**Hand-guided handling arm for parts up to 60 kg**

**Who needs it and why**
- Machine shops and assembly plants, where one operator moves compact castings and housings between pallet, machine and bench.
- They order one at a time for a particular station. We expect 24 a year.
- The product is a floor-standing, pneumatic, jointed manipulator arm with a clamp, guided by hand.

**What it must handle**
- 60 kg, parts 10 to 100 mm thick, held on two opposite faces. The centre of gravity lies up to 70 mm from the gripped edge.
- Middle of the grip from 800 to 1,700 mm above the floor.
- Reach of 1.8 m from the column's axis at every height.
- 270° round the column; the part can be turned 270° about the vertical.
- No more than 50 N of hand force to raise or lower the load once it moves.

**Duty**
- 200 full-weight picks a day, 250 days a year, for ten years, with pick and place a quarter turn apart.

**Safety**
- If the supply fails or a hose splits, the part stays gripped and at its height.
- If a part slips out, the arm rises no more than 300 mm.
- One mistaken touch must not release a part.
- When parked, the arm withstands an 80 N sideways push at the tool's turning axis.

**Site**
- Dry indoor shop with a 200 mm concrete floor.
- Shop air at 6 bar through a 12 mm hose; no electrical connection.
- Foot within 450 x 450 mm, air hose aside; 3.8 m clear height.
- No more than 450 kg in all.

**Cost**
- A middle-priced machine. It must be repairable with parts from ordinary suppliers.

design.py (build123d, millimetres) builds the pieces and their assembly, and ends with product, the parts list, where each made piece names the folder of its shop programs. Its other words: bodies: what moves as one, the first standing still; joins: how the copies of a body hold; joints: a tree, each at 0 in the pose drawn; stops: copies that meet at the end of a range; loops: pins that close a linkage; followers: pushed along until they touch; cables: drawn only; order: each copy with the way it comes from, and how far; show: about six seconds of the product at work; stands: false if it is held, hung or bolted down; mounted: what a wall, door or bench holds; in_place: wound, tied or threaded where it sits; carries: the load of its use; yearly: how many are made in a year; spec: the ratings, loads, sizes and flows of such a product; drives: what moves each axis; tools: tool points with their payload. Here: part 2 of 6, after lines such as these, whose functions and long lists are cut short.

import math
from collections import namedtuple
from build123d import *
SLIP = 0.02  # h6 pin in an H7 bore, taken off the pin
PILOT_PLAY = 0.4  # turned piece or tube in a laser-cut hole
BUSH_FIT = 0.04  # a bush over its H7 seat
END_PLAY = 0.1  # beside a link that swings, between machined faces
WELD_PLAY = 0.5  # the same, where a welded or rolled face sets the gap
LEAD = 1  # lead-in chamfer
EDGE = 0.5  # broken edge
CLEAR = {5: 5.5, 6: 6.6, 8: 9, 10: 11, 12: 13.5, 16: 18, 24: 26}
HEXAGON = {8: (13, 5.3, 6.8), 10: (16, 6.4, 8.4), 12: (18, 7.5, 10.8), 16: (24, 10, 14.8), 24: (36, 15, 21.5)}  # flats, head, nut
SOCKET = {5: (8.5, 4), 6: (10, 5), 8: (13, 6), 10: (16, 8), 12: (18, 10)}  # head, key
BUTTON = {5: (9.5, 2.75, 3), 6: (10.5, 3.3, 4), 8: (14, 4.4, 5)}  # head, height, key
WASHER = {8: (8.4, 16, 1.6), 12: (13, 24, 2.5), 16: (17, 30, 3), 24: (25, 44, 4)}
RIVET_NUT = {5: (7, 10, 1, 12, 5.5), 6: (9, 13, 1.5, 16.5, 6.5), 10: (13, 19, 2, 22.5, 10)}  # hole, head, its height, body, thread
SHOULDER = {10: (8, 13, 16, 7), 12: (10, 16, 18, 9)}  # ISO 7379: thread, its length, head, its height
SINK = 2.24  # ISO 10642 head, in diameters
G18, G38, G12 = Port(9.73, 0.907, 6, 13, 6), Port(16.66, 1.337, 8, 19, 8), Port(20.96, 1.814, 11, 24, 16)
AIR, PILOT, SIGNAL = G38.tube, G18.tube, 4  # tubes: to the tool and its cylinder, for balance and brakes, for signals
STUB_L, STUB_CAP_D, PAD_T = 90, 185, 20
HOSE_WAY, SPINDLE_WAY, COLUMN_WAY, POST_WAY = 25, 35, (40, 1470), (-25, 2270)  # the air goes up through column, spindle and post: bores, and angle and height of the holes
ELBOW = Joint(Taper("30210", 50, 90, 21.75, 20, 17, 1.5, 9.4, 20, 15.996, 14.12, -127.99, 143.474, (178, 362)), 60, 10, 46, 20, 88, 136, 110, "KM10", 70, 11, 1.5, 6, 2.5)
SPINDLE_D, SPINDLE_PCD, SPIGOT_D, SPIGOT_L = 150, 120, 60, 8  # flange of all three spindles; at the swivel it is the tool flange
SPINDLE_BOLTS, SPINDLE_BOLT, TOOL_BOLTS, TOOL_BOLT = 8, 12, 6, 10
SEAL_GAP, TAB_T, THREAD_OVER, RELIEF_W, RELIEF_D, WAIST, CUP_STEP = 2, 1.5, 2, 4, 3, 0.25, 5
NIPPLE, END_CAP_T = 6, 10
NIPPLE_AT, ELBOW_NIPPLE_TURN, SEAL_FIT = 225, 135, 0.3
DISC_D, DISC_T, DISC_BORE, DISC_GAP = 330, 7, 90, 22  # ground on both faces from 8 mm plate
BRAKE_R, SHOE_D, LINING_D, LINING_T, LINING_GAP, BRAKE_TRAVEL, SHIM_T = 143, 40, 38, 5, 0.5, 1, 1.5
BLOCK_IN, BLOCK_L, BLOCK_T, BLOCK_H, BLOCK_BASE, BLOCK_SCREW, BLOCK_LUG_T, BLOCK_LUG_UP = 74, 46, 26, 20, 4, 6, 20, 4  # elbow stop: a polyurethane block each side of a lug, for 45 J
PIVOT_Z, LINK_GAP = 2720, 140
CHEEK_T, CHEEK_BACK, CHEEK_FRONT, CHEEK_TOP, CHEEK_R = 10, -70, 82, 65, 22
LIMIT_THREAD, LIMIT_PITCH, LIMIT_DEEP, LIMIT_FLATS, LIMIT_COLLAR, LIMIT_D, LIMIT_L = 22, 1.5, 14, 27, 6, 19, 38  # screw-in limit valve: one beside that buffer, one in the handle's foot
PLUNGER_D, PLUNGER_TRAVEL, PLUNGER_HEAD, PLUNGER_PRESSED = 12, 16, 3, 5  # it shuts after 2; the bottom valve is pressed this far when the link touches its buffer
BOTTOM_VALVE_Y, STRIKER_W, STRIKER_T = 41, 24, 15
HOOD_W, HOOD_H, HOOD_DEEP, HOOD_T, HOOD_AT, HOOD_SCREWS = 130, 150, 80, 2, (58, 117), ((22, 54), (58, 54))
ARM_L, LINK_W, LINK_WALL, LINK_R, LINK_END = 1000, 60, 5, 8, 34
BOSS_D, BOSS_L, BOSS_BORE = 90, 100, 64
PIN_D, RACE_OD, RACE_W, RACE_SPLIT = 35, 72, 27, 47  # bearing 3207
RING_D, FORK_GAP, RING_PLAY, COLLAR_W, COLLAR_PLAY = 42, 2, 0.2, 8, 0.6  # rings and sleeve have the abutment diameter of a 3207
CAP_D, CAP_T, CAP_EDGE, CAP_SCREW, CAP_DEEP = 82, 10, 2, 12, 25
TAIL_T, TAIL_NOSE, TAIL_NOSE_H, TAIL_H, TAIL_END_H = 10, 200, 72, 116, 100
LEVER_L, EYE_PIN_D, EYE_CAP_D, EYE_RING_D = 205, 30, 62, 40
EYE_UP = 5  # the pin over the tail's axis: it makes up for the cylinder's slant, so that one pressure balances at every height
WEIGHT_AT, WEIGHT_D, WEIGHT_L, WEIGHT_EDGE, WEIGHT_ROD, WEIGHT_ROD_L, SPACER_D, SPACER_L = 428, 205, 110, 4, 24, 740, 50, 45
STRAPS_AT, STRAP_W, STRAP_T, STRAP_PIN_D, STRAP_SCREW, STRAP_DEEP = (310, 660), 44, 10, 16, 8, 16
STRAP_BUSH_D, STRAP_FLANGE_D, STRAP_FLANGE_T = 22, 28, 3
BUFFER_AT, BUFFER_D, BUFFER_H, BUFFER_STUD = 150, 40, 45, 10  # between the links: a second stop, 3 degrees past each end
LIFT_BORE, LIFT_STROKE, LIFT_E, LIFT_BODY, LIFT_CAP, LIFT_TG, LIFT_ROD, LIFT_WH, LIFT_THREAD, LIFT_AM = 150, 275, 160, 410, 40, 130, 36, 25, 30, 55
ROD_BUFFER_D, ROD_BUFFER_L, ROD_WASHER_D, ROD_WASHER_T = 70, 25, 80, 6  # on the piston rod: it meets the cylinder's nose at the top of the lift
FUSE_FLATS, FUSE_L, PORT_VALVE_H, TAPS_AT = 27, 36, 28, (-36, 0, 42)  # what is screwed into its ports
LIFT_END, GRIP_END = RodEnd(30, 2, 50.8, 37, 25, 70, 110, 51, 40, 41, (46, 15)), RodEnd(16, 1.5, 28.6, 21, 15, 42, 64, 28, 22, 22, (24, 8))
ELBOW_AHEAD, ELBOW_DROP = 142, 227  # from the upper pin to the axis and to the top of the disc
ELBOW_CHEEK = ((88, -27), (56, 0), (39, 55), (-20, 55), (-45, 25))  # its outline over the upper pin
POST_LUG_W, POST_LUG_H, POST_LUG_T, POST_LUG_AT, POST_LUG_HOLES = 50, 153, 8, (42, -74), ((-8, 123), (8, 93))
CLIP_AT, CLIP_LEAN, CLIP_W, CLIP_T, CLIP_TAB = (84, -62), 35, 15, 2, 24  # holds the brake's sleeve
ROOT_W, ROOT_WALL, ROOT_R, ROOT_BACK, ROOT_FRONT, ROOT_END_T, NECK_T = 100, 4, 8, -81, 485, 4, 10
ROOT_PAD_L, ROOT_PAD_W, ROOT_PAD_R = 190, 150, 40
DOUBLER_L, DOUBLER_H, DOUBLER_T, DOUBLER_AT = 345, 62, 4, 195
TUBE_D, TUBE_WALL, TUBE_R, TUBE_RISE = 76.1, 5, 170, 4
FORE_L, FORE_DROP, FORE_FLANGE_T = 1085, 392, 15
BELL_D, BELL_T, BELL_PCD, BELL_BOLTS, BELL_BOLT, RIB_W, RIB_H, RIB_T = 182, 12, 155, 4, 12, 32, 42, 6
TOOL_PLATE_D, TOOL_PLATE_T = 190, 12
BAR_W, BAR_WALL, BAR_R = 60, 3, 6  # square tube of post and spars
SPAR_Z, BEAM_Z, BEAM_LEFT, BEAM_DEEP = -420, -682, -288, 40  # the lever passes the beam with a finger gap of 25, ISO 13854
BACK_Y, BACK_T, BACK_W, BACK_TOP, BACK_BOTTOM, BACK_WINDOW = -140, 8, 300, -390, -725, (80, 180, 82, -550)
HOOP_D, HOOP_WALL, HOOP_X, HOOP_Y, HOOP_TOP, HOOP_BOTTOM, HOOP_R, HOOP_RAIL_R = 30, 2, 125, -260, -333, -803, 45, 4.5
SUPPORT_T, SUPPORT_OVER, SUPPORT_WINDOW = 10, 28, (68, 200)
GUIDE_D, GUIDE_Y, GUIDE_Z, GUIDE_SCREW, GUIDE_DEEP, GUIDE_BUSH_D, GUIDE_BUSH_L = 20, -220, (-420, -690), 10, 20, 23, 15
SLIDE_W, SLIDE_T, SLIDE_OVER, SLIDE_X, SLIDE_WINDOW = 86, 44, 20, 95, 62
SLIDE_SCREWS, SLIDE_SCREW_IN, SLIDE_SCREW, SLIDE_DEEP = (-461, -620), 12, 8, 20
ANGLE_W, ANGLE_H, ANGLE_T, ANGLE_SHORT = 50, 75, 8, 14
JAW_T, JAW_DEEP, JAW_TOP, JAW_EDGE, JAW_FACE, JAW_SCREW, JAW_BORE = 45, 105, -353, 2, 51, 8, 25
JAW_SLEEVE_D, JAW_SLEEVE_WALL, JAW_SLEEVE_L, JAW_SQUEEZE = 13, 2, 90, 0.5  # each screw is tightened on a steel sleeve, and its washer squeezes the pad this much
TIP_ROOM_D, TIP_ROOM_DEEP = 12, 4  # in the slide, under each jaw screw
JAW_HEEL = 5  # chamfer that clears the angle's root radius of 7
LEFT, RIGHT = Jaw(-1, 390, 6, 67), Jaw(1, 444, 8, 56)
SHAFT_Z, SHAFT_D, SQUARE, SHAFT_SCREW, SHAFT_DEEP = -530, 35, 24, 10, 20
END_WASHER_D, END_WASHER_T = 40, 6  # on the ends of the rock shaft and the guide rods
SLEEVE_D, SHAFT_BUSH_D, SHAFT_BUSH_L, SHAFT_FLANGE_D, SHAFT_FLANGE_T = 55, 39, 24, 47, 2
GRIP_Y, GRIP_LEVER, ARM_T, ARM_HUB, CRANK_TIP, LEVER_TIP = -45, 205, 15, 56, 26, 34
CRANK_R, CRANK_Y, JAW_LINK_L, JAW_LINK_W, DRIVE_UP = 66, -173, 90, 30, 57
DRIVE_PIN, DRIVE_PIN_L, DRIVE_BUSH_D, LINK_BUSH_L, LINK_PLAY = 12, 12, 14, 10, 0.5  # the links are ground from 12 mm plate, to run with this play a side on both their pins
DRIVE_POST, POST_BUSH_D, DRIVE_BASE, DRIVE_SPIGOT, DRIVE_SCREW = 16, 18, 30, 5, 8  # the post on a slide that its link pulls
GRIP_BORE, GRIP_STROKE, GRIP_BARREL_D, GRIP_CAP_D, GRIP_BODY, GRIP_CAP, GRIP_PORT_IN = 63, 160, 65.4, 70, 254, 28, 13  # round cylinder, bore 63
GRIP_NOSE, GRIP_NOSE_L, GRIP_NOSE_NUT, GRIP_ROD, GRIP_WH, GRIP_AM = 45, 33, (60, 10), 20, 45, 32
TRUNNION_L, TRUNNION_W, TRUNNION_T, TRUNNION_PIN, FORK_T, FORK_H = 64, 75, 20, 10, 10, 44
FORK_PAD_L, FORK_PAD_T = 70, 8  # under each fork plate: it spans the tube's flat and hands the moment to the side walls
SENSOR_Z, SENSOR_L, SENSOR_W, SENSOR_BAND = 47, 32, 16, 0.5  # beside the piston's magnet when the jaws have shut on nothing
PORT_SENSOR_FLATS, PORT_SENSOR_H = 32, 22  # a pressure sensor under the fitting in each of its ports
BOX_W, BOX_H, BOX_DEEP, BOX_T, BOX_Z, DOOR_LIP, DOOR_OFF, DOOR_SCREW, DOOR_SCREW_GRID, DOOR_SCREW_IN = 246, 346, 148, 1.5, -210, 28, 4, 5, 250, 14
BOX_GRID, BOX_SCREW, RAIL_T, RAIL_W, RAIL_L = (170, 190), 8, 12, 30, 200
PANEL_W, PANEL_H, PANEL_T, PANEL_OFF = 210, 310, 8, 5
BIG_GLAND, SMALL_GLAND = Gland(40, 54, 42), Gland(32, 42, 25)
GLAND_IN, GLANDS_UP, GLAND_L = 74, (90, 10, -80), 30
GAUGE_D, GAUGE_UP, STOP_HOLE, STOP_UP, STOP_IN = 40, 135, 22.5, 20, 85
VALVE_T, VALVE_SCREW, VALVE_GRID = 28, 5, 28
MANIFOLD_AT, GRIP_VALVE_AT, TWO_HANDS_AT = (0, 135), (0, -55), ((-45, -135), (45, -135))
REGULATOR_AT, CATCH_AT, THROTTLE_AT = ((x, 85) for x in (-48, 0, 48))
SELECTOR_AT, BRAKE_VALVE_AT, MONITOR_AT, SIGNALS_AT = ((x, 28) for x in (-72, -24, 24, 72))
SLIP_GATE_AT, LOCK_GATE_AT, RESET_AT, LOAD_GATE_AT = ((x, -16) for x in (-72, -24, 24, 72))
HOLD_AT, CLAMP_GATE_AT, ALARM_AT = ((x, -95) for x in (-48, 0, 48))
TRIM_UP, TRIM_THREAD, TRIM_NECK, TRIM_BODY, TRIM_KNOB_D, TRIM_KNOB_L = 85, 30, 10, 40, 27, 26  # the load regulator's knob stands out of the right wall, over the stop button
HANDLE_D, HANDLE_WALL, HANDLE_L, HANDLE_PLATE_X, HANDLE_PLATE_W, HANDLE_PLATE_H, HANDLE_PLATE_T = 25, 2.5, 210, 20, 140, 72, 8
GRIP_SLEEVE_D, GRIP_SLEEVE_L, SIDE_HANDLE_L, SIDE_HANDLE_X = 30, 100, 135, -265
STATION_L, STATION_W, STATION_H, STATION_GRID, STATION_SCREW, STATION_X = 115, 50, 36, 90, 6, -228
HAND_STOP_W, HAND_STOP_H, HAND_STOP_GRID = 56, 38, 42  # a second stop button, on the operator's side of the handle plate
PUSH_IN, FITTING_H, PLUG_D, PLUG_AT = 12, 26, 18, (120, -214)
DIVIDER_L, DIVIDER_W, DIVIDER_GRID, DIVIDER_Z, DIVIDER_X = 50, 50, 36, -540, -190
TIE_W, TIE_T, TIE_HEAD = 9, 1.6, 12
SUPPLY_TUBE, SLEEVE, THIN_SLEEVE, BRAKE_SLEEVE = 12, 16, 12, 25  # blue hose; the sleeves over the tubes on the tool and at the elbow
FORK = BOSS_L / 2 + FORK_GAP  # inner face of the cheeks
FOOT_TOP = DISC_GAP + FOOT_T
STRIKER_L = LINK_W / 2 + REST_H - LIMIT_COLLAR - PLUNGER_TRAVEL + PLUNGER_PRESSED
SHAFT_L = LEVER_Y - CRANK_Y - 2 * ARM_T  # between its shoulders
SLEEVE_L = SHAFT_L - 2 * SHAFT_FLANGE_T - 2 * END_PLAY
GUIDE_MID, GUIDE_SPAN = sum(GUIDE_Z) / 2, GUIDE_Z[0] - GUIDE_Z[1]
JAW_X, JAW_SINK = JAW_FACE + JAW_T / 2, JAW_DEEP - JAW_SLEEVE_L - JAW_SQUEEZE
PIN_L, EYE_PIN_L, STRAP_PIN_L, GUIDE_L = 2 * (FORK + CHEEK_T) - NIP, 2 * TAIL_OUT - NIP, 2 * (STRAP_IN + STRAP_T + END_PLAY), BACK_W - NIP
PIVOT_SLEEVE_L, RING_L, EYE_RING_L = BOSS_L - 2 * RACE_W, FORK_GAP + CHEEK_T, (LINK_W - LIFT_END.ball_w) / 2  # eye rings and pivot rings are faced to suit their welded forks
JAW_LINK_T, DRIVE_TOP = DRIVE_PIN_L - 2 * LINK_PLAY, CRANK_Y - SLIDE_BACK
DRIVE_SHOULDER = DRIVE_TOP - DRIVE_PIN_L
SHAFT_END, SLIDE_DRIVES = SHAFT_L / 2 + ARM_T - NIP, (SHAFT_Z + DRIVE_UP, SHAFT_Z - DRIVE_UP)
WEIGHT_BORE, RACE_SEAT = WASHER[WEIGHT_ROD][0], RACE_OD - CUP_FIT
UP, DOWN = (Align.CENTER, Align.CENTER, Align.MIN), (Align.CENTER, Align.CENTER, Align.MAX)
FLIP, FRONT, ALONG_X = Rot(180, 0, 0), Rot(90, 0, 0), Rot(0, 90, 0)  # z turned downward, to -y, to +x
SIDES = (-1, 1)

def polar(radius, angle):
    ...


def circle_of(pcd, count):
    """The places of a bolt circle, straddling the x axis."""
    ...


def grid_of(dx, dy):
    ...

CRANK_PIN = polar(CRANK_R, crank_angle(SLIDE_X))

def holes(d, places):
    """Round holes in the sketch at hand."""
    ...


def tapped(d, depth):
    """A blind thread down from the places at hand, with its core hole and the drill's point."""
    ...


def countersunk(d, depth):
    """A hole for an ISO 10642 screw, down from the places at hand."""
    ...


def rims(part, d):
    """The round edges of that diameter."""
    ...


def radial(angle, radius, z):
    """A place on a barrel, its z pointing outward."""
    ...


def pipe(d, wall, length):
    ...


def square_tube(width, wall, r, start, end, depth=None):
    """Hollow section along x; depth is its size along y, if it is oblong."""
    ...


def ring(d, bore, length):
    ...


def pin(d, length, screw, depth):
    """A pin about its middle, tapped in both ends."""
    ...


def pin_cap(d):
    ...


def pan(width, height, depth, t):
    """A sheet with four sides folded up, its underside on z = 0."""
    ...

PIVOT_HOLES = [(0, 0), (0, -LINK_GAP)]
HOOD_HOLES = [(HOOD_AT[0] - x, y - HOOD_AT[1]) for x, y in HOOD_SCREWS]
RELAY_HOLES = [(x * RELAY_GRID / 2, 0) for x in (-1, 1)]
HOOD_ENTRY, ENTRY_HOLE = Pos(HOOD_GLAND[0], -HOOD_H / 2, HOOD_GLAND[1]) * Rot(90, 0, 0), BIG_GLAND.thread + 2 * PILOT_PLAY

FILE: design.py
def make_valve_hood():
    with BuildPart() as hood:
        add(pan(HOOD_W, HOOD_H, HOOD_DEEP, HOOD_T))
        with Locations(*HOOD_HOLES, *RELAY_HOLES):
            Hole(CLEAR[STATION_SCREW] / 2)
        with Locations(HOOD_ENTRY):
            Hole(ENTRY_HOLE / 2, HOOD_T)
    return hood.part


# ================================================================ Parallelogram


def link_tube():
    with BuildPart() as tube:
        add(square_tube(LINK_W, LINK_WALL, LINK_R, LINK_END, ARM_L - LINK_END))
        with BuildSketch(Plane.XZ):
            with Locations((0, 0), (ARM_L, 0)):
                Circle(BOSS_D / 2)
            with Locations(*[(x, 0) for x in STRAPS_AT]):
                Circle(STRAP_PIN_D / 2)
        extrude(amount=LINK_W, both=True, mode=Mode.SUBTRACT)
    return tube.part


def make_lower_tube():
    return link_tube()


def make_striker():
    """Lies on the lower link's far wall, from its axis down to the bottom valve."""
    with BuildPart() as striker:
        with BuildSketch():
            RectangleRounded(STRIKER_W, STRIKER_L, 2 * LEAD, align=(Align.CENTER, Align.MAX))
        extrude(amount=STRIKER_T)
    return striker.part


BUFFER_SEAT = Pos(BUFFER_AT, 0, -LINK_W / 2) * FLIP


def make_upper_tube():
    with BuildPart() as tube:
        add(link_tube())
        with Locations(BUFFER_SEAT):
            Hole(RIVET_NUT[BUFFER_STUD][0] / 2, LINK_W / 2)
    return tube.part


def make_pivot_boss():
    with BuildPart() as boss:
        Cylinder(BOSS_D / 2, BOSS_L)
        Hole(BOSS_BORE / 2)
        with Locations((0, 0, BOSS_L / 2), (0, 0, -BOSS_L / 2)):
            Cylinder(RACE_SEAT / 2, 2 * RACE_W, mode=Mode.SUBTRACT)  # seats for bearings 3207
        mouths = rims(boss, RACE_SEAT).sort_by(Axis.Z)
        chamfer([mouths[0], mouths[-1], *rims(boss, BOSS_D)], LEAD)
    return boss.part


def make_tail_plate():
    with BuildPart() as plate:
        with BuildSketch():
            top = [(TAIL_NOSE, TAIL_NOSE_H / 2), (0, TAIL_H / 2), (-LEVER_L, TAIL_END_H / 2), (-WEIGHT_AT, TAIL_END_H / 2)]
            Polygon(*top, *[(x, -y) for x, y in reversed(top)], align=None)
            with Locations((-WEIGHT_AT, 0)):
                Circle(TAIL_END_H / 2)
            holes(BOSS_D + PILOT_PLAY, [(0, 0)])
            holes(EYE_PIN_D, [(-LEVER_L, EYE_UP)])
            holes(CLEAR[WEIGHT_ROD], [(-WEIGHT_AT, 0)])
        extrude(amount=TAIL_T)
    return plate.part


def make_pivot_pin():
    return pin(PIN_D - SLIP, PIN_L, CAP_SCREW, CAP_DEEP)


def make_pivot_cap():
    return pin_cap(CAP_D)


def make_pivot_ring():
    """Goes over the pin from outside, centres it in the cheek and bears on the inner ring."""
    return ring(RING_D - SLIP, PIN_D, RING_L)


def make_pivot_sleeve():
    """Its collar keeps it on the boss's axis until the pin is in."""
    with BuildPart() as sleeve:
        add(ring(RING_D, PIN_D + RING_PLAY, PIVOT_SLEEVE_L))
        with Locations((0, 0, PIVOT_SLEEVE_L / 2)):
            Cylinder((BOSS_BORE - COLLAR_PLAY) / 2, COLLAR_W)
        Hole((PIN_D + RING_PLAY) / 2)
        chamfer(rims(sleeve, BOSS_BORE - COLLAR_PLAY), LEAD)
    return sleeve.part


def make_cylinder_pin():
    return pin(EYE_PIN_D - SLIP, EYE_PIN_L, CAP_SCREW, CAP_DEEP)


def make_cylinder_cap():
    return pin_cap(EYE_CAP_D)


def make_eye_ring():
    return ring(EYE_RING_D, EYE_PIN_D + RING_PLAY, EYE_RING_L)


def make_eye_sleeve():
    """Keeps the cylinder lugs apart when the caps are tightened; the rear eye turns on it."""
    return ring(EYE_RING_D - SLIP, EYE_PIN_D + END_PLAY, LINK_W)


def make_rod_washer():
    """Backs the rod's buffer; the rod nut clamps it on the rod's shoulder."""
    return ring(ROD_WASHER_D, LIFT_THREAD + END_PLAY, ROD_WASHER_T)


def make_counterweight():
    with BuildPart() as drum:
        Cylinder(WEIGHT_D / 2, WEIGHT_L, align=UP)
        chamfer(rims(drum, WEIGHT_D), WEIGHT_EDGE)
        Hole(WEIGHT_BORE / 2)
    return drum.part


def make_weight_spacer():
    return ring(SPACER_D, WEIGHT_BORE, SPACER_L)


def make_tail_spacer():
    return ring(SPACER_D, WEIGHT_BORE, LINK_W)


def flat_link(length, width, t, bores):
    with BuildPart() as link:
        with BuildSketch():
            with Locations((length / 2, 0)):
                SlotCenterToCenter(length, width)
            for x, bore in zip((0, length), bores):
                holes(bore, [(x, 0)])
        extrude(amount=t)
    return link.part


def make_strap():
    return flat_link(LINK_GAP, STRAP_W, STRAP_T, (STRAP_BUSH_D, STRAP_BUSH_D))


def make_strap_pin():
    return pin(STRAP_PIN_D - SLIP, STRAP_PIN_L, STRAP_SCREW, STRAP_DEEP)


# ================================================================ Elbow and forearm


CLIP_HOLE = tuple(at + off for at, off in zip(CLIP_AT, polar(CLIP_TAB, 180 - CLIP_LEAN)))


def make_elbow_cheek():
    """About the upper pin; it stands on the foot and against the housing."""
    front = ELBOW_AHEAD - math.sqrt((ELBOW.barrel / 2) ** 2 - FORK**2)
    sole = FOOT_TOP - ELBOW_DROP
    shoulder = ELBOW.gap - DISC_T + ELBOW.length - LEAD - ELBOW_DROP
    with BuildPart() as cheek:
        with BuildSketch() as outline:
            Polygon((front, sole), (front, shoulder), *ELBOW_CHEEK, (ELBOW_CHEEK[-1][0], sole), align=None)
            fillet(outline.vertices().filter_by(lambda v: v.X < front - LEAD), CHEEK_T)
            holes(RING_D, PIVOT_HOLES)
            holes(STATION_SCREW, [CLIP_HOLE])
        extrude(amount=CHEEK_T)
        chamfer(rims(cheek, RING_D), EDGE)
    return cheek.part


def make_valve_lug():
    with BuildPart() as lug:
        with BuildSketch() as outline:
            Rectangle(POST_LUG_W, POST_LUG_H, align=(Align.CENTER, Align.MIN))
            fillet(outline.vertices().group_by(Axis.Y)[-1], 0.4 * POST_LUG_W)
            holes(CLEAR[STATION_SCREW], POST_LUG_HOLES)
        extrude(amount=POST_LUG_T)
    return lug.part


def make_root_tube():
    return square_tube(ROOT_W, ROOT_WALL, ROOT_R, ROOT_BACK, ROOT_FRONT)


def make_root_pad():
    with BuildPart() as pad:
        with BuildSketch():
            RectangleRounded(ROOT_PAD_L, ROOT_PAD_W, ROOT_PAD_R)
            holes(SPIGOT_D + PILOT_PLAY, [(0, 0)])
            holes(SPINDLE_BOLT, circle_of(SPINDLE_PCD, SPINDLE_BOLTS))
        extrude(amount=PAD_T)
    return pad.part


def root_end(t, hole):
    with BuildPart() as plate:
        with BuildSketch():
            RectangleRounded(ROOT_W, ROOT_W, ROOT_R)
            if hole:
                holes(hole, [(0, TUBE_RISE)])
        extrude(amount=t)
    return plate.part


def make_root_end():
    return root_end(ROOT_END_T, None)


def make_root_neck():
    return root_end(NECK_T, TUBE_D - 2 * TUBE_WALL)


def make_doubler():
    with BuildPart() as plate:
        with BuildSketch():
            RectangleRounded(DOUBLER_L, DOUBLER_H, DOUBLER_T)
        extrude(amount=DOUBLER_T)
    return plate.part


def make_bent_tube():
    with BuildPart() as tube:
        with BuildLine(Plane.XZ) as path:
            FilletPolyline((ROOT_FRONT + NECK_T, 0), (FORE_L, 0), (FORE_L, -FORE_DROP), radius=TUBE_R)
        with BuildSketch(Plane.YZ.offset(ROOT_FRONT + NECK_T)):
            Circle(TUBE_D / 2)
            Circle(TUBE_D / 2 - TUBE_WALL, mode=Mode.SUBTRACT)
        sweep(path=path.wire())
    return tube.part


def make_forearm_flange():
    with BuildPart() as flange:
        with BuildSketch():
            Circle(SPINDLE_D / 2)
            holes(SPIGOT_D + PILOT_PLAY, [(0, 0)])
            holes(CLEAR[TOOL_BOLT], circle_of(SPINDLE_PCD, TOOL_BOLTS))
        extrude(amount=FORE_FLANGE_T)
    return flange.part


# ================================================================ Tool frame


def make_tool_plate():
    with BuildPart() as plate:
        with BuildSketch():
            Circle(TOOL_PLATE_D / 2)
            holes(BELL_BOLT, circle_of(BELL_PCD, BELL_BOLTS))
        extrude(amount=TOOL_PLATE_T)
    return plate.part


DIVIDER_HOLES = [(0, y * DIVIDER_GRID / 2) for y in SIDES]
POST_SEATS = [Pos(-DIVIDER_Z, y, -BAR_W / 2) * FLIP for _, y in DIVIDER_HOLES]


def make_tool_post():
    with BuildPart() as post:
        add(square_tube(BAR_W, BAR_WALL, BAR_R, TOOL_PLATE_T, BAR_W / 2 - BEAM_Z))
        with Locations(*POST_SEATS):
            Hole(RIVET_NUT[STATION_SCREW][0] / 2, BAR_W / 2)
    return post.part


def make_upper_spar():
    return square_tube(BAR_W, BAR_WALL, BAR_R, BAR_W / 2, -BACK_Y)


def make_lower_spar():
    return square_tube(BAR_W, BAR_WALL, BAR_R, BAR_W / 2, -BACK_Y - BEAM_DEEP)


STATION_HOLES = [(x * STATION_GRID / 2, 0) for x in SIDES]
HAND_STOP_HOLES = [(x * HAND_STOP_GRID / 2, x * HAND_STOP_GRID / 2) for x in SIDES]
HANDLE_PLATE_HOLES = [(x, -y) for x, y in HAND_STOP_HOLES]
BEAM_SEATS = [Pos(STATION_X + x, y, -BAR_W / 2) * FLIP for x, y in STATION_HOLES] + [Pos(DIVIDER_X + y, -BEAM_DEEP / 2, 0) * FRONT for _, y in DIVIDER_HOLES]


def make_beam():
    with BuildPart() as beam:
        add(square_tube(BAR_W, BAR_WALL, BAR_R, BEAM_LEFT, BACK_W / 2, BEAM_DEEP))
        with Locations(*BEAM_SEATS):
            Hole(RIVET_NUT[STATION_SCREW][0] / 2, BEAM_DEEP / 2)
    return beam.part


def make_back_plate():
    width, height, x, y = BACK_WINDOW
    with BuildPart() as plate:
        with BuildSketch():
            with Locations((0, (BACK_TOP + BACK_BOTTOM) / 2)):
                Rectangle(BACK_W, BACK_TOP - BACK_BOTTOM)
            with Locations((-x, y), (x, y)):
                RectangleRounded(width, height, 2 * BACK_T, mode=Mode.SUBTRACT)
            holes(SLEEVE_D + PILOT_PLAY, [(0, SHAFT_Z)])
        extrude(amount=BACK_T)
    return plate.part


def make_rod_support():
    """In the tool's y and z: from the back plate forward to the side of the hoop."""
    back, front = BACK_Y - BACK_T, HOOP_Y
    with BuildPart() as plate:
        with BuildSketch():
            with Locations(((back + front) / 2, GUIDE_MID)):
                Rectangle(back - front, GUIDE_SPAN + 2 * SUPPORT_OVER)
                SlotOverall(SUPPORT_WINDOW[1], SUPPORT_WINDOW[0], rotation=90, mode=Mode.SUBTRACT)
            holes(GUIDE_D, [(GUIDE_Y, z) for z in GUIDE_Z])
        extrude(amount=SUPPORT_T)
    return plate.part


def make_hoop():
    with BuildPart() as hoop:
        with BuildLine(Plane.XZ) as path:
            FilletPolyline((-HOOP_X, HOOP_BOTTOM), (-HOOP_X, HOOP_TOP), (HOOP_X, HOOP_TOP), (HOOP_X, HOOP_BOTTOM), radius=HOOP_R)
        with BuildSketch(Plane((-HOOP_X, 0, HOOP_BOTTOM))):
            Circle(HOOP_D / 2)
            Circle(HOOP_D / 2 - HOOP_WALL, mode=Mode.SUBTRACT)
        sweep(path=path.wire())
    return hoop.part


def make_hoop_rail():
    return square_tube(HOOP_D, HOOP_WALL, HOOP_RAIL_R, -HOOP_X - HOOP_D / 2, HOOP_X + HOOP_D / 2)


def make_shaft_sleeve():
    return ring(SLEEVE_D, SHAFT_BUSH_D, SLEEVE_L)


def make_fork_plate():
    with BuildPart() as plate:
        with BuildSketch():
            Rectangle(GRIP_LEVER - BAR_W / 2 - FORK_PAD_T, FORK_H, align=(Align.MIN, Align.CENTER))
            Circle(FORK_H / 2)
            holes(TRUNNION_PIN, [(0, 0)])
        extrude(amount=FORK_T)
    return plate.part


def make_fork_pad():
    with BuildPart() as pad:
        with BuildSketch():
            RectangleRounded(FORK_PAD_L, BAR_W - 2 * BAR_R, FORK_PAD_T / 2)
        extrude(amount=FORK_PAD_T)
    return pad.part


RAIL_HOLES = [(x * BOX_GRID[0] / 2, 0) for x in SIDES]


def make_box_rail():
    with BuildPart() as rail:
        with BuildSketch():
            RectangleRounded(RAIL_L, RAIL_W, RAIL_T / 2)
            holes(BOX_SCREW, RAIL_HOLES)
        extrude(amount=RAIL_T)
    return rail.part


def make_handle_plate():
    with BuildPart() as plate:
        with BuildSketch() as outline:
            Rectangle(HANDLE_PLATE_W, HANDLE_PLATE_H)
            fillet(outline.vertices().group_by(Axis.X)[0].sort_by(Axis.Y)[0], 2 * HANDLE_PLATE_T)
            holes(STATION_SCREW, HANDLE_PLATE_HOLES)
        extrude(amount=HANDLE_PLATE_T)
    return plate.part


def make_handle():
    """Its lower end is tapped for the foot valve."""
    with BuildPart() as handle:
        add(pipe(HANDLE_D, HANDLE_WALL, HANDLE_L))
        with Locations((0, 0, HANDLE_L)):
            Cylinder(LIMIT_THREAD / 2, LIMIT_DEEP + RELIEF_W, align=DOWN, mode=Mode.SUBTRACT)
    return handle.part


def make_side_handle():
    return pipe(HANDLE_D, HANDLE_WALL, SIDE_HANDLE_L)


# ================================================================ Gripper


def make_guide_rod():
    return pin(GUIDE_D - SLIP, GUIDE_L, GUIDE_SCREW, GUIDE_DEEP)


def jaw_screws(jaw):
    """Places of a jaw's screws along it, from its middle."""
    return [(k - (jaw.screws - 1) / 2) * jaw.pitch for k in range(jaw.screws)]


def jaw_middle(jaw):
    return JAW_TOP - jaw.length / 2


TIP_ROOMS = [(jaw.side * (JAW_X - SLIDE_X), jaw_middle(jaw) + z) for jaw in (LEFT, RIGHT) for z in jaw_screws(jaw) if abs(jaw_middle(jaw) + z - GUIDE_MID) < GUIDE_SPAN / 2 + SLIDE_OVER]


def make_slide():
    """Lies along y with its front up; the bores for the bushes run along x."""
    with BuildPart() as bar:
        with Locations((0, GUIDE_MID)):
            Box(SLIDE_W, GUIDE_SPAN + 2 * SLIDE_OVER, SLIDE_T)
        with Locations(*[Pos(0, z, 0) * Rot(0, 90, 0) for z in GUIDE_Z]):
            Hole(GUIDE_BUSH_D / 2)
        chamfer(rims(bar, GUIDE_BUSH_D), EDGE)
        with Locations((0, SHAFT_Z)):
            Hole(SLIDE_WINDOW / 2)
        with Locations(*[(x * SLIDE_SCREW_IN, z, SLIDE_T / 2) for x in SIDES for z in SLIDE_SCREWS]):  # a pair for each hand
            tapped(SLIDE_SCREW, SLIDE_DEEP)
        with Locations(*[(x, z, SLIDE_T / 2) for x, z in TIP_ROOMS]):  # a row for each hand
            Cylinder(TIP_ROOM_D / 2, TIP_ROOM_DEEP, align=DOWN, mode=Mode.SUBTRACT)
        with Locations(*[Pos(0, z, -SLIDE_T / 2) * FLIP for z in SLIDE_DRIVES]):  # one serves the right jaw, one the left
            tapped(DRIVE_SCREW, SLIDE_DEEP + DRIVE_SPIGOT)
            Cylinder(DRIVE_POST / 2, DRIVE_SPIGOT + EDGE, align=DOWN, mode=Mode.SUBTRACT)
    return bar.part


def carrier_holes(jaw):
    """Across from the angle's heel and along from its middle: the jaw's threads, and the screws to the slide."""
    heel = JAW_FACE + JAW_T + ANGLE_T
    return [(heel - JAW_X, y) for y in jaw_screws(jaw)], [(heel - SLIDE_X + SLIDE_SCREW_IN, -jaw.side * (z - jaw_middle(jaw))) for z in SLIDE_SCREWS]


def carrier(jaw):
    """Rolled angle 75 x 50 x 8 along y, its heel on the axis; the root radius is not drawn"""
    threads, screws = carrier_holes(jaw)
    with BuildPart() as angle:
        with BuildSketch(Plane.XZ):
            Polygon((0, 0), (ANGLE_W, 0), (ANGLE_W, ANGLE_T), (ANGLE_T, ANGLE_T), (ANGLE_T, ANGLE_H), (0, ANGLE_H), align=None)
        extrude(amount=jaw.length / 2 - ANGLE_SHORT, both=True)
        with Locations(*threads):
            Hole(JAW_SCREW / 2)
        with Locations(*[(x, y, ANGLE_T) for x, y in screws]):
            countersunk(SLIDE_SCREW, ANGLE_T)
    return angle.part


def make_left_carrier():
    return carrier(LEFT)


def make_right_carrier():
    return carrier(RIGHT)


def jaw_block(jaw):
    """Polyurethane bar along x, with its screws sunk in the nose."""
    with BuildPart() as block:
        Box(jaw.length, JAW_T, JAW_DEEP, align=UP)
        chamfer(block.edges().group_by(Axis.Z)[-1], JAW_EDGE)
        chamfer(block.edges().group_by(Axis.Z)[0], JAW_HEEL)
        with Locations(*[(x, 0, JAW_DEEP) for x in jaw_screws(jaw)]):
            CounterBoreHole(JAW_SLEEVE_D / 2, JAW_BORE / 2, JAW_SINK)
    return block.part


def make_left_jaw():
    return jaw_block(LEFT)


def make_right_jaw():
    return jaw_block(RIGHT)


def make_jaw_sleeve():
    return pipe(JAW_SLEEVE_D, JAW_SLEEVE_WALL, JAW_SLEEVE_L)


def make_rock_shaft():
    """About its middle; a square at each end carries the lever and the crank."""
    with BuildPart() as shaft:
        Cylinder((SHAFT_D - 2 * SLIP) / 2, SHAFT_L)
        with BuildSketch():
            Rectangle(SQUARE - 2 * SLIP, SQUARE - 2 * SLIP)
        extrude(amount=SHAFT_END, both=True)
        with Locations(Pos(0, 0, SHAFT_END), Pos(0, 0, -SHAFT_END) * FLIP):
            tapped(SHAFT_SCREW, SHAFT_DEEP)
    return shaft.part


def make_end_washer():
    return washer(CLEAR[SHAFT_SCREW], END_WASHER_D, END_WASHER_T)


def arm(tips, eye, thread):
    """A hub with a broached square, tapering out to a tapped eye at each tip."""
    with BuildPart() as part:
        with BuildSketch():
            Circle(ARM_HUB / 2)
            for x, y in tips:
                length = math.hypot(x, y)
                flank = math.degrees(math.acos((ARM_HUB - eye) / 2 / length))
                (hx, hy), (tx, ty) = polar(ARM_HUB / 2, flank), polar(eye / 2, flank)
                with Locations(Rot(0, 0, math.degrees(math.atan2(y, x)))):
                    Polygon((hx, -hy), (length + tx, -ty), (length + tx, ty), (hx, hy), align=None)
                with Locations((x, y)):
                    Circle(eye / 2)
            Rectangle(SQUARE, SQUARE, mode=Mode.SUBTRACT)
            holes(thread, tips)
        extrude(amount=ARM_T)
    return part.part


LEVER_TIPS, CRANK_TIPS = [(-GRIP_LEVER, 0)], [CRANK_PIN, (-CRANK_PIN[0], -CRANK_PIN[1])]


def make_lever():
    return arm(LEVER_TIPS, LEVER_TIP, GRIP_END.bore)


def make_crank():
    return arm(CRANK_TIPS, CRANK_TIP, SHOULDER[DRIVE_PIN][0])


def make_jaw_link():
    return flat_link(JAW_LINK_L, JAW_LINK_W, JAW_LINK_T, (DRIVE_BUSH_D, POST_BUSH_D))


def make_drive_post():
    """A spigot for the slide, a wide base and a journal for the link; one screw clamps it."""
    with BuildPart() as post:
        with Locations((0, 0, -DRIVE_SPIGOT)):
            Cylinder((DRIVE_POST - SLIP) / 2, DRIVE_SPIGOT + DRIVE_TOP, align=UP)
        chamfer(post.edges().filter_by(GeomType.CIRCLE), EDGE)
        Cylinder(DRIVE_BASE / 2, DRIVE_SHOULDER, align=UP)
        chamfer(rims(post, DRIVE_BASE), EDGE)
        Hole(WASHER[DRIVE_SCREW][0] / 2)
    return post.part


def make_trunnion():
    """Clamped on the M45 x 1.5 nose of a round cylinder of bore 63."""
    with BuildPart() as block:
        Box(TRUNNION_L, TRUNNION_W - 2 * WELD_PLAY, TRUNNION_T)
        Hole(GRIP_NOSE / 2 + END_PLAY)
        with Locations(Rot(90, 0, 0)):
            Hole(SHOULDER[TRUNNION_PIN][0] / 2)
    return block.part


# ================================================================ Control box

GLAND_HOLES = list(zip(GLANDS_UP, (BIG_GLAND, SMALL_GLAND, SMALL_GLAND)))
DOOR_NUT_HOLE, _, DOOR_GAP, _, _ = RIVET_NUT[DOOR_SCREW]  # the door's lips seat on the heads of its rivet nuts
DOOR_W, DOOR_H = BOX_W + 2 * (BOX_T + DOOR_GAP), BOX_H + 2 * (BOX_T + DOOR_GAP)
DOOR_SCREW_YS = (DOOR_SCREW_GRID / 2, -DOOR_SCREW_GRID / 2)
VALVES_AT = (MANIFOLD_AT, REGULATOR_AT, CATCH_AT, THROTTLE_AT, SELECTOR_AT, BRAKE_VALVE_AT, MONITOR_AT, SIGNALS_AT, SLIP_GATE_AT, LOCK_GATE_AT, RESET_AT, LOAD_GATE_AT, GRIP_VALVE_AT,
             HOLD_AT, CLAMP_GATE_AT, ALARM_AT, *TWO_HANDS_AT)
VALVE_HOLES = [(x + dx * VALVE_GRID / 2, y) for x, y in VALVES_AT for dx in (-1, 1)]


def on_side(side, width, y, z):
    """A place on the left (-1) or right (1) wall of a pan, its z pointing outward."""
    return Pos(side * width / 2, y, z) * Rot(0, side * 90, 0)


def door_screws(width, z):
    return [on_side(side, width, y, z) for side in SIDES for y in DOOR_SCREW_YS]


BOX_FLOOR_HOLES, DOOR_FLOOR_HOLES = [(CLEAR[BOX_SCREW], x, y) for x, y in grid_of(*BOX_GRID)], [(G18.d + 2 * PILOT_PLAY, 0, GAUGE_UP)]
BOX_WALL_HOLES = [*((g.thread + 2 * PILOT_PLAY, on_side(-1, BOX_W, up, GLAND_IN)) for up, g in GLAND_HOLES), (STOP_HOLE, on_side(1, BOX_W, STOP_UP, STOP_IN)),
                  (TRIM_THREAD + 2 * PILOT_PLAY, on_side(1, BOX_W, TRIM_UP, STOP_IN)), *((DOOR_NUT_HOLE, place) for place in door_screws(BOX_W, BOX_DEEP - DOOR_SCREW_IN))]
DOOR_WALL_HOLES = [(CLEAR[DOOR_SCREW], place) for place in door_screws(DOOR_W, DOOR_OFF + DOOR_SCREW_IN)]


def pierced_pan(width, height, depth, floor_holes, wall_holes):
    with BuildPart() as part:
        add(pan(width, height, depth, BOX_T))
        for d, place in [(d, Pos(x, y, 0)) for d, x, y in floor_holes] + wall_holes:
            with Locations(place):
                Hole(d / 2, BOX_T)
    return part.part


def make_control_box():
    return pierced_pan(BOX_W, BOX_H, BOX_DEEP, BOX_FLOOR_HOLES, BOX_WALL_HOLES)


def make_box_door():
    return pierced_pan(DOOR_W, DOOR_H, DOOR_LIP, DOOR_FLOOR_HOLES, DOOR_WALL_HOLES)


def make_valve_panel():
    with BuildPart() as panel:
        with BuildSketch():
            RectangleRounded(PANEL_W, PANEL_H, PANEL_T)
            holes(CLEAR[BOX_SCREW], grid_of(*BOX_GRID))
            holes(VALVE_SCREW, VALVE_HOLES)
        extrude(amount=PANEL_T)
    return panel.part


# ================================================================ Bought: fasteners


def hexagon(flats, height):
    """A hexagon from z = 0 up, its corners chamfered."""
    corner = flats / math.sqrt(3)
    drop = 0.577 * (corner - flats / 2)
    with BuildPart() as part:
        with BuildSketch():
            RegularPolygon(corner, 6)
        extrude(amount=height)
        with BuildSketch(Plane.XZ):
            Polygon((0, 0), (corner + drop, 0), (corner + drop, height - 1.577 * drop), (flats / 2 - 0.01, height), (0, height), align=None)
        revolve(axis=Axis.Z, mode=Mode.INTERSECT)
    return part.part


def key_socket(key, top):
    with BuildSketch(Plane.XY.offset(top)) as section:
        RegularPolygon(key / 2, 6, major_radius=False)
    return section.sketch


def hex_bolt(d, length):
    with BuildPart() as bolt:
        add(hexagon(*HEXAGON[d][:2]))
        Cylinder(d / 2, length, align=DOWN)
    return bolt.part

def cap_screw(d, length):
    head, key = SOCKET[d]
    with BuildPart() as screw:
        Cylinder(head / 2, d, align=UP)
        chamfer(screw.edges().sort_by(Axis.Z)[-1], d / 12)
        Cylinder(d / 2, length, align=DOWN)
        extrude(key_socket(key, d), amount=-0.55 * d, mode=Mode.SUBTRACT)
    return screw.part


def button_screw(d, length):
    head, height, key = BUTTON[d]
    with BuildPart() as screw:
        Cylinder(head / 2, height, align=UP)
        fillet(screw.edges().sort_by(Axis.Z)[-1], 0.8 * height)
        Cylinder(d / 2, length, align=DOWN)
        extrude(key_socket(key, height), amount=-0.6 * height, mode=Mode.SUBTRACT)
    return screw.part


def sunk_screw(d, length):
    with BuildPart() as screw:
        Cone(d / 2, SINK * d / 2, (SINK - 1) * d / 2, align=DOWN)
        Cylinder(d / 2, length, align=DOWN)
        extrude(key_socket(SOCKET[d][1] * 0.8, 0), amount=-0.4 * d, mode=Mode.SUBTRACT)
    return screw.part


def shoulder_screw(d, length):
    """ISO 7379, from the end of its shoulder, which is f9."""
    thread, thread_l, head, height = SHOULDER[d]
    with BuildPart() as screw:
        Cylinder(thread / 2, thread_l, align=DOWN)
        Cylinder(d / 2 - SLIP, length, align=UP)
        with Locations((0, 0, length)):
            Cylinder(head / 2, height, align=UP)
        extrude(key_socket(d / 2, length + height), amount=-height / 2, mode=Mode.SUBTRACT)
    return screw.part


def nut(d, flats, height):
    with BuildPart() as part:
        add(hexagon(flats, height))
        Hole(d / 2)
    return part.part


def hex_nut(d):
    return nut(d, HEXAGON[d][0], HEXAGON[d][2])


def washer(bore, d, t):
    return pipe(d, (d - bore) / 2, t)


def rod(d, length):
    with BuildPart() as part:
        Cylinder(d / 2, length, align=DOWN)
        chamfer(rims(part, d), d / 14)
    return part.part


def lock_nut(d):
    flats, _, height = HEXAGON[d]
    with BuildPart() as part:
        add(hexagon(flats, height))
        with Locations((0, 0, height)):
            Cone(0.47 * flats, 0.4 * flats, 0.3 * d, align=UP)
        Hole(d / 2)
    return part.part


def rivet_nut(d):
    """Its head lies on z = 0; the collar that folds behind the wall is left out"""
    hole, head, height, body, thread_l = RIVET_NUT[d]
    with BuildPart() as part:
        Cylinder(head / 2, height, align=UP)
        Cylinder(hole / 2, body, align=DOWN)
        Hole(d / 2)
        with Locations((0, 0, thread_l - body)):
            Cylinder(d / 2 + 0.3, body, align=UP, mode=Mode.SUBTRACT)
    return part.part


def make_sleeve_clip():
    """Rubber-lined P-clip: the sleeve runs along z, and the tab lies on y = 0."""
    r = BRAKE_SLEEVE / 2 + CLIP_T
    with BuildPart() as clip:
        with BuildSketch():
            with Locations((0, -r)):
                Circle(r)
            Rectangle(CLIP_TAB + CLIP_W / 2, CLIP_T, align=Align.MAX)
            holes(BRAKE_SLEEVE + 2 * END_PLAY, [(0, -r)])
        extrude(amount=CLIP_W / 2, both=True)
        with Locations(Pos(-CLIP_TAB, 0, 0) * FRONT):
            Hole(CLEAR[STATION_SCREW] / 2)
    return clip.part


def buffer(d, height, stud, stud_l):
    with BuildPart() as part:
        Cylinder(d / 2, height, align=UP)
        fillet(part.edges().sort_by(Axis.Z)[-1], 2)
        Cylinder(stud / 2, stud_l, align=DOWN)
    return part.part


def make_elbow_buffer():
    """From its steel sole; the screw's head lies deep in it."""
    with BuildPart() as block:
        Box(BLOCK_L, BLOCK_H, BLOCK_T, align=UP)
        with Locations((0, 0, BLOCK_T)):
            CounterBoreHole(CLEAR[BLOCK_SCREW] / 2, BUTTON[BLOCK_SCREW][0] / 2 + EDGE, BLOCK_T - BLOCK_BASE)
    return block.part


def make_hose_grommet():
    """Its rim lies on the pipe's crown, z = 0."""
    with BuildPart() as grommet:
        Cylinder(HOSE_WAY / 2 + 3, 3, align=UP)
        Cylinder((HOSE_WAY + SEAL_FIT) / 2, 9, align=DOWN)
        Hole(G12.tube / 2 + 2)
    return grommet.part


def make_brake_lining():
    with BuildPart() as lining:
        Cylinder(LINING_D / 2, LINING_T, align=DOWN)
    return lining.part


def make_grease_nipple():
    with BuildPart() as nipple:
        add(hexagon(7, 3))
        Cylinder(NIPPLE / 2, 5.5, align=DOWN)
        Cylinder(2.3, 7, align=UP)
        with Locations((0, 0, 8)):
            Sphere(3.25)
    return nipple.part


def set_screw(d, length):
    """With a flat point, from its top."""
    with BuildPart() as screw:
        Cylinder(d / 2, length, align=DOWN)
        chamfer(rims(screw, d), d / 10)
        extrude(key_socket(d / 2, 0), amount=-0.6 * d, mode=Mode.SUBTRACT)
    return screw.part


def tie(width, r, bulge=0, held=BIG_GLAND.conduit):
    """A band with its ratchet head, round a tube with corners of radius r, its doublers if it has any, and the conduit on its +y side."""
    x, conduit = width / 2 - r, held / 2 + EDGE
    top = width / 2 + conduit
    turn = math.degrees(math.atan2(top - x, -x) - math.acos((r - conduit) / math.hypot(x, top - x)))
    with BuildPart() as band:
        with Locations((0, -width / 2)):
            Box(TIE_HEAD, 3 * TIE_T, TIE_HEAD, align=(Align.CENTER, Align.MAX, Align.CENTER))
        for grow, mode in ((TIE_T, Mode.ADD), (SLIP, Mode.SUBTRACT)):
            (ax, ay), (bx, by) = polar(r + grow, turn), polar(conduit + grow, turn)
            with BuildSketch():
                if x:
                    RectangleRounded(width + 2 * grow, width + 2 * grow, r + grow)
                else:
                    Circle(r + grow)
                if bulge:
                    side = [(width / 2 + grow, -x), (width / 2 + bulge + grow, -DOUBLER_H / 2), (width / 2 + bulge + grow, DOUBLER_H / 2), (width / 2 + grow, x)]
                    Polygon(*side, *[(-u, -v) for u, v in side], align=None)
                Polygon((x + ax, x + ay), (bx, top + by), (-bx, top + by), (-x - ax, x + ay), align=None)
                with Locations((0, top)):
                    Circle(conduit + grow)
            extrude(amount=TIE_W / 2, both=True, mode=mode)
    return band.part


# ================================================================ Bought: bearings and seals


def taper_cup(b):
    slope = math.tan(math.radians(b.angle))
    with BuildPart() as cup:
        Cylinder(b.od / 2, b.cup, align=UP)
        fillet(cup.edges().filter_by(GeomType.CIRCLE).sort_by(Axis.Z)[0], 1.5)
        Cone(0.04 - b.apex * slope, 0.04 + (b.cup - b.apex) * slope, b.cup, align=UP, mode=Mode.SUBTRACT)
    return cup.part


def taper_cone(b):
    half = math.radians(b.angle - b.lean)
    slope = math.tan(math.radians(b.lean) - half)
    long, low, high = 0.68 * b.cone, b.width - 0.87 * b.cone, b.width - 0.19 * b.cone
    r_low, r_high = (low - b.apex) * slope + 0.05, (high - b.apex) * slope + 0.05
    with BuildPart() as cone:
        with BuildSketch(Plane.XZ):
            Polygon((b.bore / 2, b.width - b.cone), (r_low + 0.12 * b.roller, b.width - b.cone), (r_low + 0.12 * b.roller, low), (r_low + 0.3, low), (r_high + 0.3, high),
                    (r_high + 0.35 * b.roller, high), (r_high + 0.35 * b.roller, b.width), (b.bore / 2 + b.corner, b.width), (b.bore / 2, b.width - b.corner), align=None)
        revolve(axis=Axis.Z)
        with Locations(*[Rot(0, 0, 360 * (k + 0.5) / b.count) * Pos(0, 0, b.apex) * Rot(0, b.lean, 0) * Pos(0, 0, b.slant) for k in range(b.count)]):
            Cone((b.slant - long / 2) * math.tan(half), (b.slant + long / 2) * math.tan(half), long)
    return cone.part


def shaft_seal(j):
    r, out, w = j.land / 2, (j.bearing.od + SEAL_FIT) / 2, j.seal
    rim = [(out - 0.7, 0), (out, 0.1 * w), (out, 0.9 * w), (out - 0.7, w), (out - 2.5, w), (out - 2.8, 0.28 * w)]
    lip = [(0.3, 0.28), (0.25, 0.42), (0.4, 0.6), (0.36, 0.88), (0.23, 0.95), (0, 0.72), (0.205, 0.28), (0.22, 0)]
    with BuildPart() as seal:
        with BuildSketch(Plane.XZ):
            Polygon(*rim, *[(r + a * w, b * w) for a, b in lip], align=None)
        revolve(axis=Axis.Z)
    return seal.part


def locknut(j):
    with BuildPart() as part:
        Cylinder(j.nut_d / 2, j.nut_h, align=UP)
        chamfer(rims(part, j.nut_d).sort_by(Axis.Z)[0], j.nut_h / 3)
        Hole(j.bearing.bore / 2)
        with PolarLocations(j.nut_d / 2, 4):
            Box(j.tab, j.tab, j.nut_h, align=UP, mode=Mode.SUBTRACT)
    return part.part


def tab_washer(j):
    r = j.bearing.bore / 2
    with BuildPart() as part:
        with BuildSketch():
            Circle(j.nut_d / 2 - j.nut_h / 3)
            with PolarLocations(j.nut_d / 2 - j.tab / 3, 13):
                Rectangle(j.tab, j.tab - LEAD)
            Circle(r + END_PLAY, mode=Mode.SUBTRACT)
            with Locations((r - j.tongue, 0)):
                Rectangle(j.tongue + LEAD, j.tab, align=(Align.MIN, Align.CENTER))
        extrude(amount=TAB_T)
    return part.part


def make_end_cap():
    with BuildPart() as cap:
        Cylinder((ELBOW.bearing.od + SEAL_FIT) / 2, END_CAP_T, align=DOWN)
        with Locations((0, 0, -2)):
            Cylinder(ELBOW.bearing.od / 2 - 2.5, END_CAP_T, align=DOWN, mode=Mode.SUBTRACT)
    return cap.part


def plain_bush(bore, d, length):
    return washer(bore + 2 * SLIP, d + BUSH_FIT, length)


def flanged_bush(bore, d, length, flange_d, flange_t):
    """Its flange lies under z = 0."""
    with BuildPart() as bush:
        Cylinder((d + BUSH_FIT) / 2, length, align=UP)
        Cylinder(flange_d / 2, flange_t, align=DOWN)
        Hole(bore / 2 + SLIP)
    return bush.part


def rod_end_body(e):
    """The ball's centre is the origin, its bore runs along y, the shank points down."""
    with BuildPart() as body:
        with Locations(Rot(90, 0, 0)):
            Cylinder(e.head / 2, e.eye_w)
        Box(e.neck * 0.8, e.eye_w, 0.6 * e.reach, align=DOWN)
        with Locations((0, 0, -e.reach)):
            Cylinder(e.neck / 2, e.reach - e.head / 2 - LEAD, align=UP)
            add(hexagon(e.flats, 0.13 * e.reach))
            Cylinder(e.bore / 2, e.deep, align=UP, mode=Mode.SUBTRACT)
        Sphere(e.ball / 2 + SLIP, mode=Mode.SUBTRACT)
    return body.part


def rod_end_ball(e):
    with BuildPart() as ball:
        Sphere(e.ball / 2)
        Box(e.head, e.ball_w, e.head, mode=Mode.INTERSECT)
        with Locations(Rot(90, 0, 0)):
            Hole(e.bore / 2)
    return ball.part


# ================================================================ Bought: air


def push_in(tube):
    """A push-in connector for that tube, up from the places at hand."""
    Cylinder(tube / 2 + 3, PUSH_IN, align=UP)
    Cylinder(tube / 2 + END_PLAY, PUSH_IN, align=UP, mode=Mode.SUBTRACT)


def elbow_mouth(p):
    """Where the tube enters a push-in elbow."""
    return 2.2 * p.tube, 0, p.flats


def push_in_elbow(p):
    reach, _, height = elbow_mouth(p)
    with BuildPart() as elbow:
        Cylinder(p.d / 2, p.deep, align=DOWN)
        add(hexagon(p.flats, p.flats / 3))
        Cylinder(p.tube / 2 + 2, height, align=UP)
        with Locations(Pos(-p.tube / 2 - 3, 0, height) * Rot(0, 90, 0)):
            Cylinder(p.tube / 2 + 3, reach + p.tube / 2 + 3, align=UP)
        with Locations(Pos(-p.tube / 2, 0, height) * Rot(0, 90, 0)):
            Cylinder(p.tube / 2 + END_PLAY, reach + p.tube, align=UP, mode=Mode.SUBTRACT)
        with Locations((0, 0, height)):
            Cylinder(p.tube / 3, height + p.deep, align=DOWN, mode=Mode.SUBTRACT)
    return elbow.part


def silencer(p):
    with BuildPart() as part:
        Cylinder(p.d / 2, p.deep, align=DOWN)
        add(hexagon(p.flats, p.flats / 4))
        Cone(0.45 * p.flats, 0.35 * p.flats, 0.7 * p.flats, align=UP)
    return part.part


CHECK_TAP, CHECK_PILOT = (Pos(7, y, FITTING_H - 8) * ALONG_X for y in (-5.5, 5.5))


def make_grip_fitting():
    """Piloted check valve that screws into the port; a tap on its inlet pilots the one at the other end."""
    with BuildPart() as fitting:
        Cylinder(G38.d / 2, G38.deep, align=DOWN)
        add(hexagon(G38.flats, FITTING_H - 16))
        with Locations((0, 0, FITTING_H)):
            Box(14, 22, 16, align=DOWN)
        Hole(G38.tube / 3)
        with Locations((0, 0, FITTING_H)):
            push_in(G38.tube)
        with Locations(CHECK_TAP, CHECK_PILOT):
            push_in(SIGNAL)
    return fitting.part


SENSOR_PORT = radial(90, GRIP_BARREL_D / 2 + SENSOR_W, 0)


def make_sensor_band():
    return pipe(GRIP_BARREL_D + 2 * SENSOR_BAND, SENSOR_BAND, TIE_W)


def make_barrel_tie():
    with BuildPart() as band:
        add(pipe(GRIP_BARREL_D + 2 * TIE_T, TIE_T, TIE_W))
        with Locations((0, GRIP_BARREL_D / 2 + EDGE, TIE_W / 2)):
            Box(TIE_HEAD, 3 * TIE_T, TIE_HEAD, align=(Align.CENTER, Align.MIN, Align.CENTER))
    return band.part


def make_jaw_sensor():
    """Pneumatic proximity valve, about the barrel's axis; its band runs through its foot."""
    with BuildPart() as sensor:
        with Locations(SENSOR_PORT):
            Box(SENSOR_L, SENSOR_W + 4, SENSOR_W + 2, align=DOWN)
            push_in(THIN_SLEEVE)
        Hole(GRIP_BARREL_D / 2)
        Cylinder(GRIP_BARREL_D / 2 + SENSOR_BAND, TIE_W, mode=Mode.SUBTRACT)
    return sensor.part


def through_valve(p, flats, height, side_ports=()):
    """Goes between a port and its fitting: a stud below, a socket on top, and (place, tube) for each push-in port at its sides."""
    with BuildPart() as valve:
        Cylinder(p.d / 2, p.deep, align=DOWN)
        add(hexagon(flats, height))
        with Locations((0, 0, height)):
            CounterBoreHole(p.tube / 3, p.d / 2, p.deep + 4)
        for place, tube in side_ports:
            with Locations(place):
                push_in(tube)
    return valve.part


def make_lift_fuse():
    """Excess-flow valve: it shuts when the air rushes from its stud toward its socket."""
    return through_valve(G12, FUSE_FLATS, FUSE_L)


VENT_PILOT = radial(270, FUSE_FLATS / 2, FUSE_L / 2)
*SENSOR_LINKS, STALL_PORT = (radial(angle, PORT_SENSOR_FLATS / 2, PORT_SENSOR_H / 2) for angle in (-30, 30, 90))


def make_vent_lock():
    """Under the silencer: while it is piloted, the air under the piston is shut in and cushions a rising arm."""
    return through_valve(G12, FUSE_FLATS, FUSE_L, [(VENT_PILOT, SIGNAL)])


def make_clamp_sensor():
    """In the grip cylinder's rear port, behind check and throttle: it passes its signal once that chamber has 5 bar."""
    return through_valve(G38, PORT_SENSOR_FLATS, PORT_SENSOR_H, [(port, SIGNAL) for port in SENSOR_LINKS])


def make_stall_sensor():
    """In the rod's port, behind check and throttle: that chamber falls under 1 bar only when the jaws have been stopped. Its sleeve also takes the clamp sensor's answer home."""
    return through_valve(G38, PORT_SENSOR_FLATS, PORT_SENSOR_H, [(STALL_PORT, THIN_SLEEVE), *((port, SIGNAL) for port in SENSOR_LINKS)])


LOWERING_PORTS, DUMP_PORTS = {"pilot": (0, 0)}, {"pilot": (-6, 0), "pilot tap": (6, 0)}
RELEASE_LOCK_PORTS = dict(zip(("lower", "rests", "in"), circle_of(14, 3)))


def port_valve(p, flats, ports, exhaust=0):
    """Screws into a port and takes its signal tubes on top; one that lets air out has a throttled silencer at the side."""
    with BuildPart() as valve:
        Cylinder(p.d / 2, p.deep, align=DOWN)
        add(hexagon(flats, PORT_VALVE_H))
        with Locations(*[(x, y, PORT_VALVE_H) for x, y in ports.values()]):
            push_in(SIGNAL)
        if exhaust:
            with Locations(radial(90, flats / 2, PORT_VALVE_H / 2)):
                Cylinder(flats / 4, exhaust, align=UP)
    return valve.part


LIMIT_PORTS = [Pos(x, 0, PUSH_IN - LIMIT_L) * FLIP for x in (-4.5, 4.5)]


def make_limit_valve():
    """Its collar lies on z = 0 and is the plunger's solid stop; both tubes enter its rear end."""
    with BuildPart() as valve:
        add(hexagon(LIMIT_FLATS, LIMIT_COLLAR))
        Cylinder(LIMIT_THREAD / 2, LIMIT_DEEP, align=DOWN)
        Cylinder(LIMIT_D / 2, LIMIT_L, align=DOWN)
        Cylinder(PLUNGER_D / 2 + SLIP, LIMIT_COLLAR, align=UP, mode=Mode.SUBTRACT)
        Cylinder(PLUNGER_D / 2 + LEAD + SLIP, PLUNGER_HEAD + PLUNGER_TRAVEL, align=DOWN, mode=Mode.SUBTRACT)
        with Locations(*LIMIT_PORTS):
            Cylinder(SIGNAL / 2 + END_PLAY, PUSH_IN, align=UP, mode=Mode.SUBTRACT)
    return valve.part


def make_limit_plunger():
    with BuildPart() as plunger:
        Cylinder(PLUNGER_D / 2, LIMIT_COLLAR + PLUNGER_TRAVEL, align=UP)
        fillet(plunger.edges().sort_by(Axis.Z)[-1], PLUNGER_D / 4)
        Cylinder(PLUNGER_D / 2 + LEAD, PLUNGER_HEAD, align=DOWN)
    return plunger.part


LOCK_PILOT = Pos(0, 0, 46)


def make_lift_lock():
    """Stop valve that is shut both ways unless it is piloted: the hose enters at its side, the pilot on top."""
    with BuildPart() as valve:
        add(push_in_elbow(G12))
        with Locations((0, 0, G12.flats + G12.tube / 2 + 1)):
            Cylinder(G12.flats / 2, LOCK_PILOT.position.Z - G12.flats - G12.tube / 2 - 1, align=UP)
        with Locations(LOCK_PILOT):
            push_in(SIGNAL)
    return valve.part


def ports_of(side, width, *heights):
    return [radial(side, width / 2, z) for z in heights]
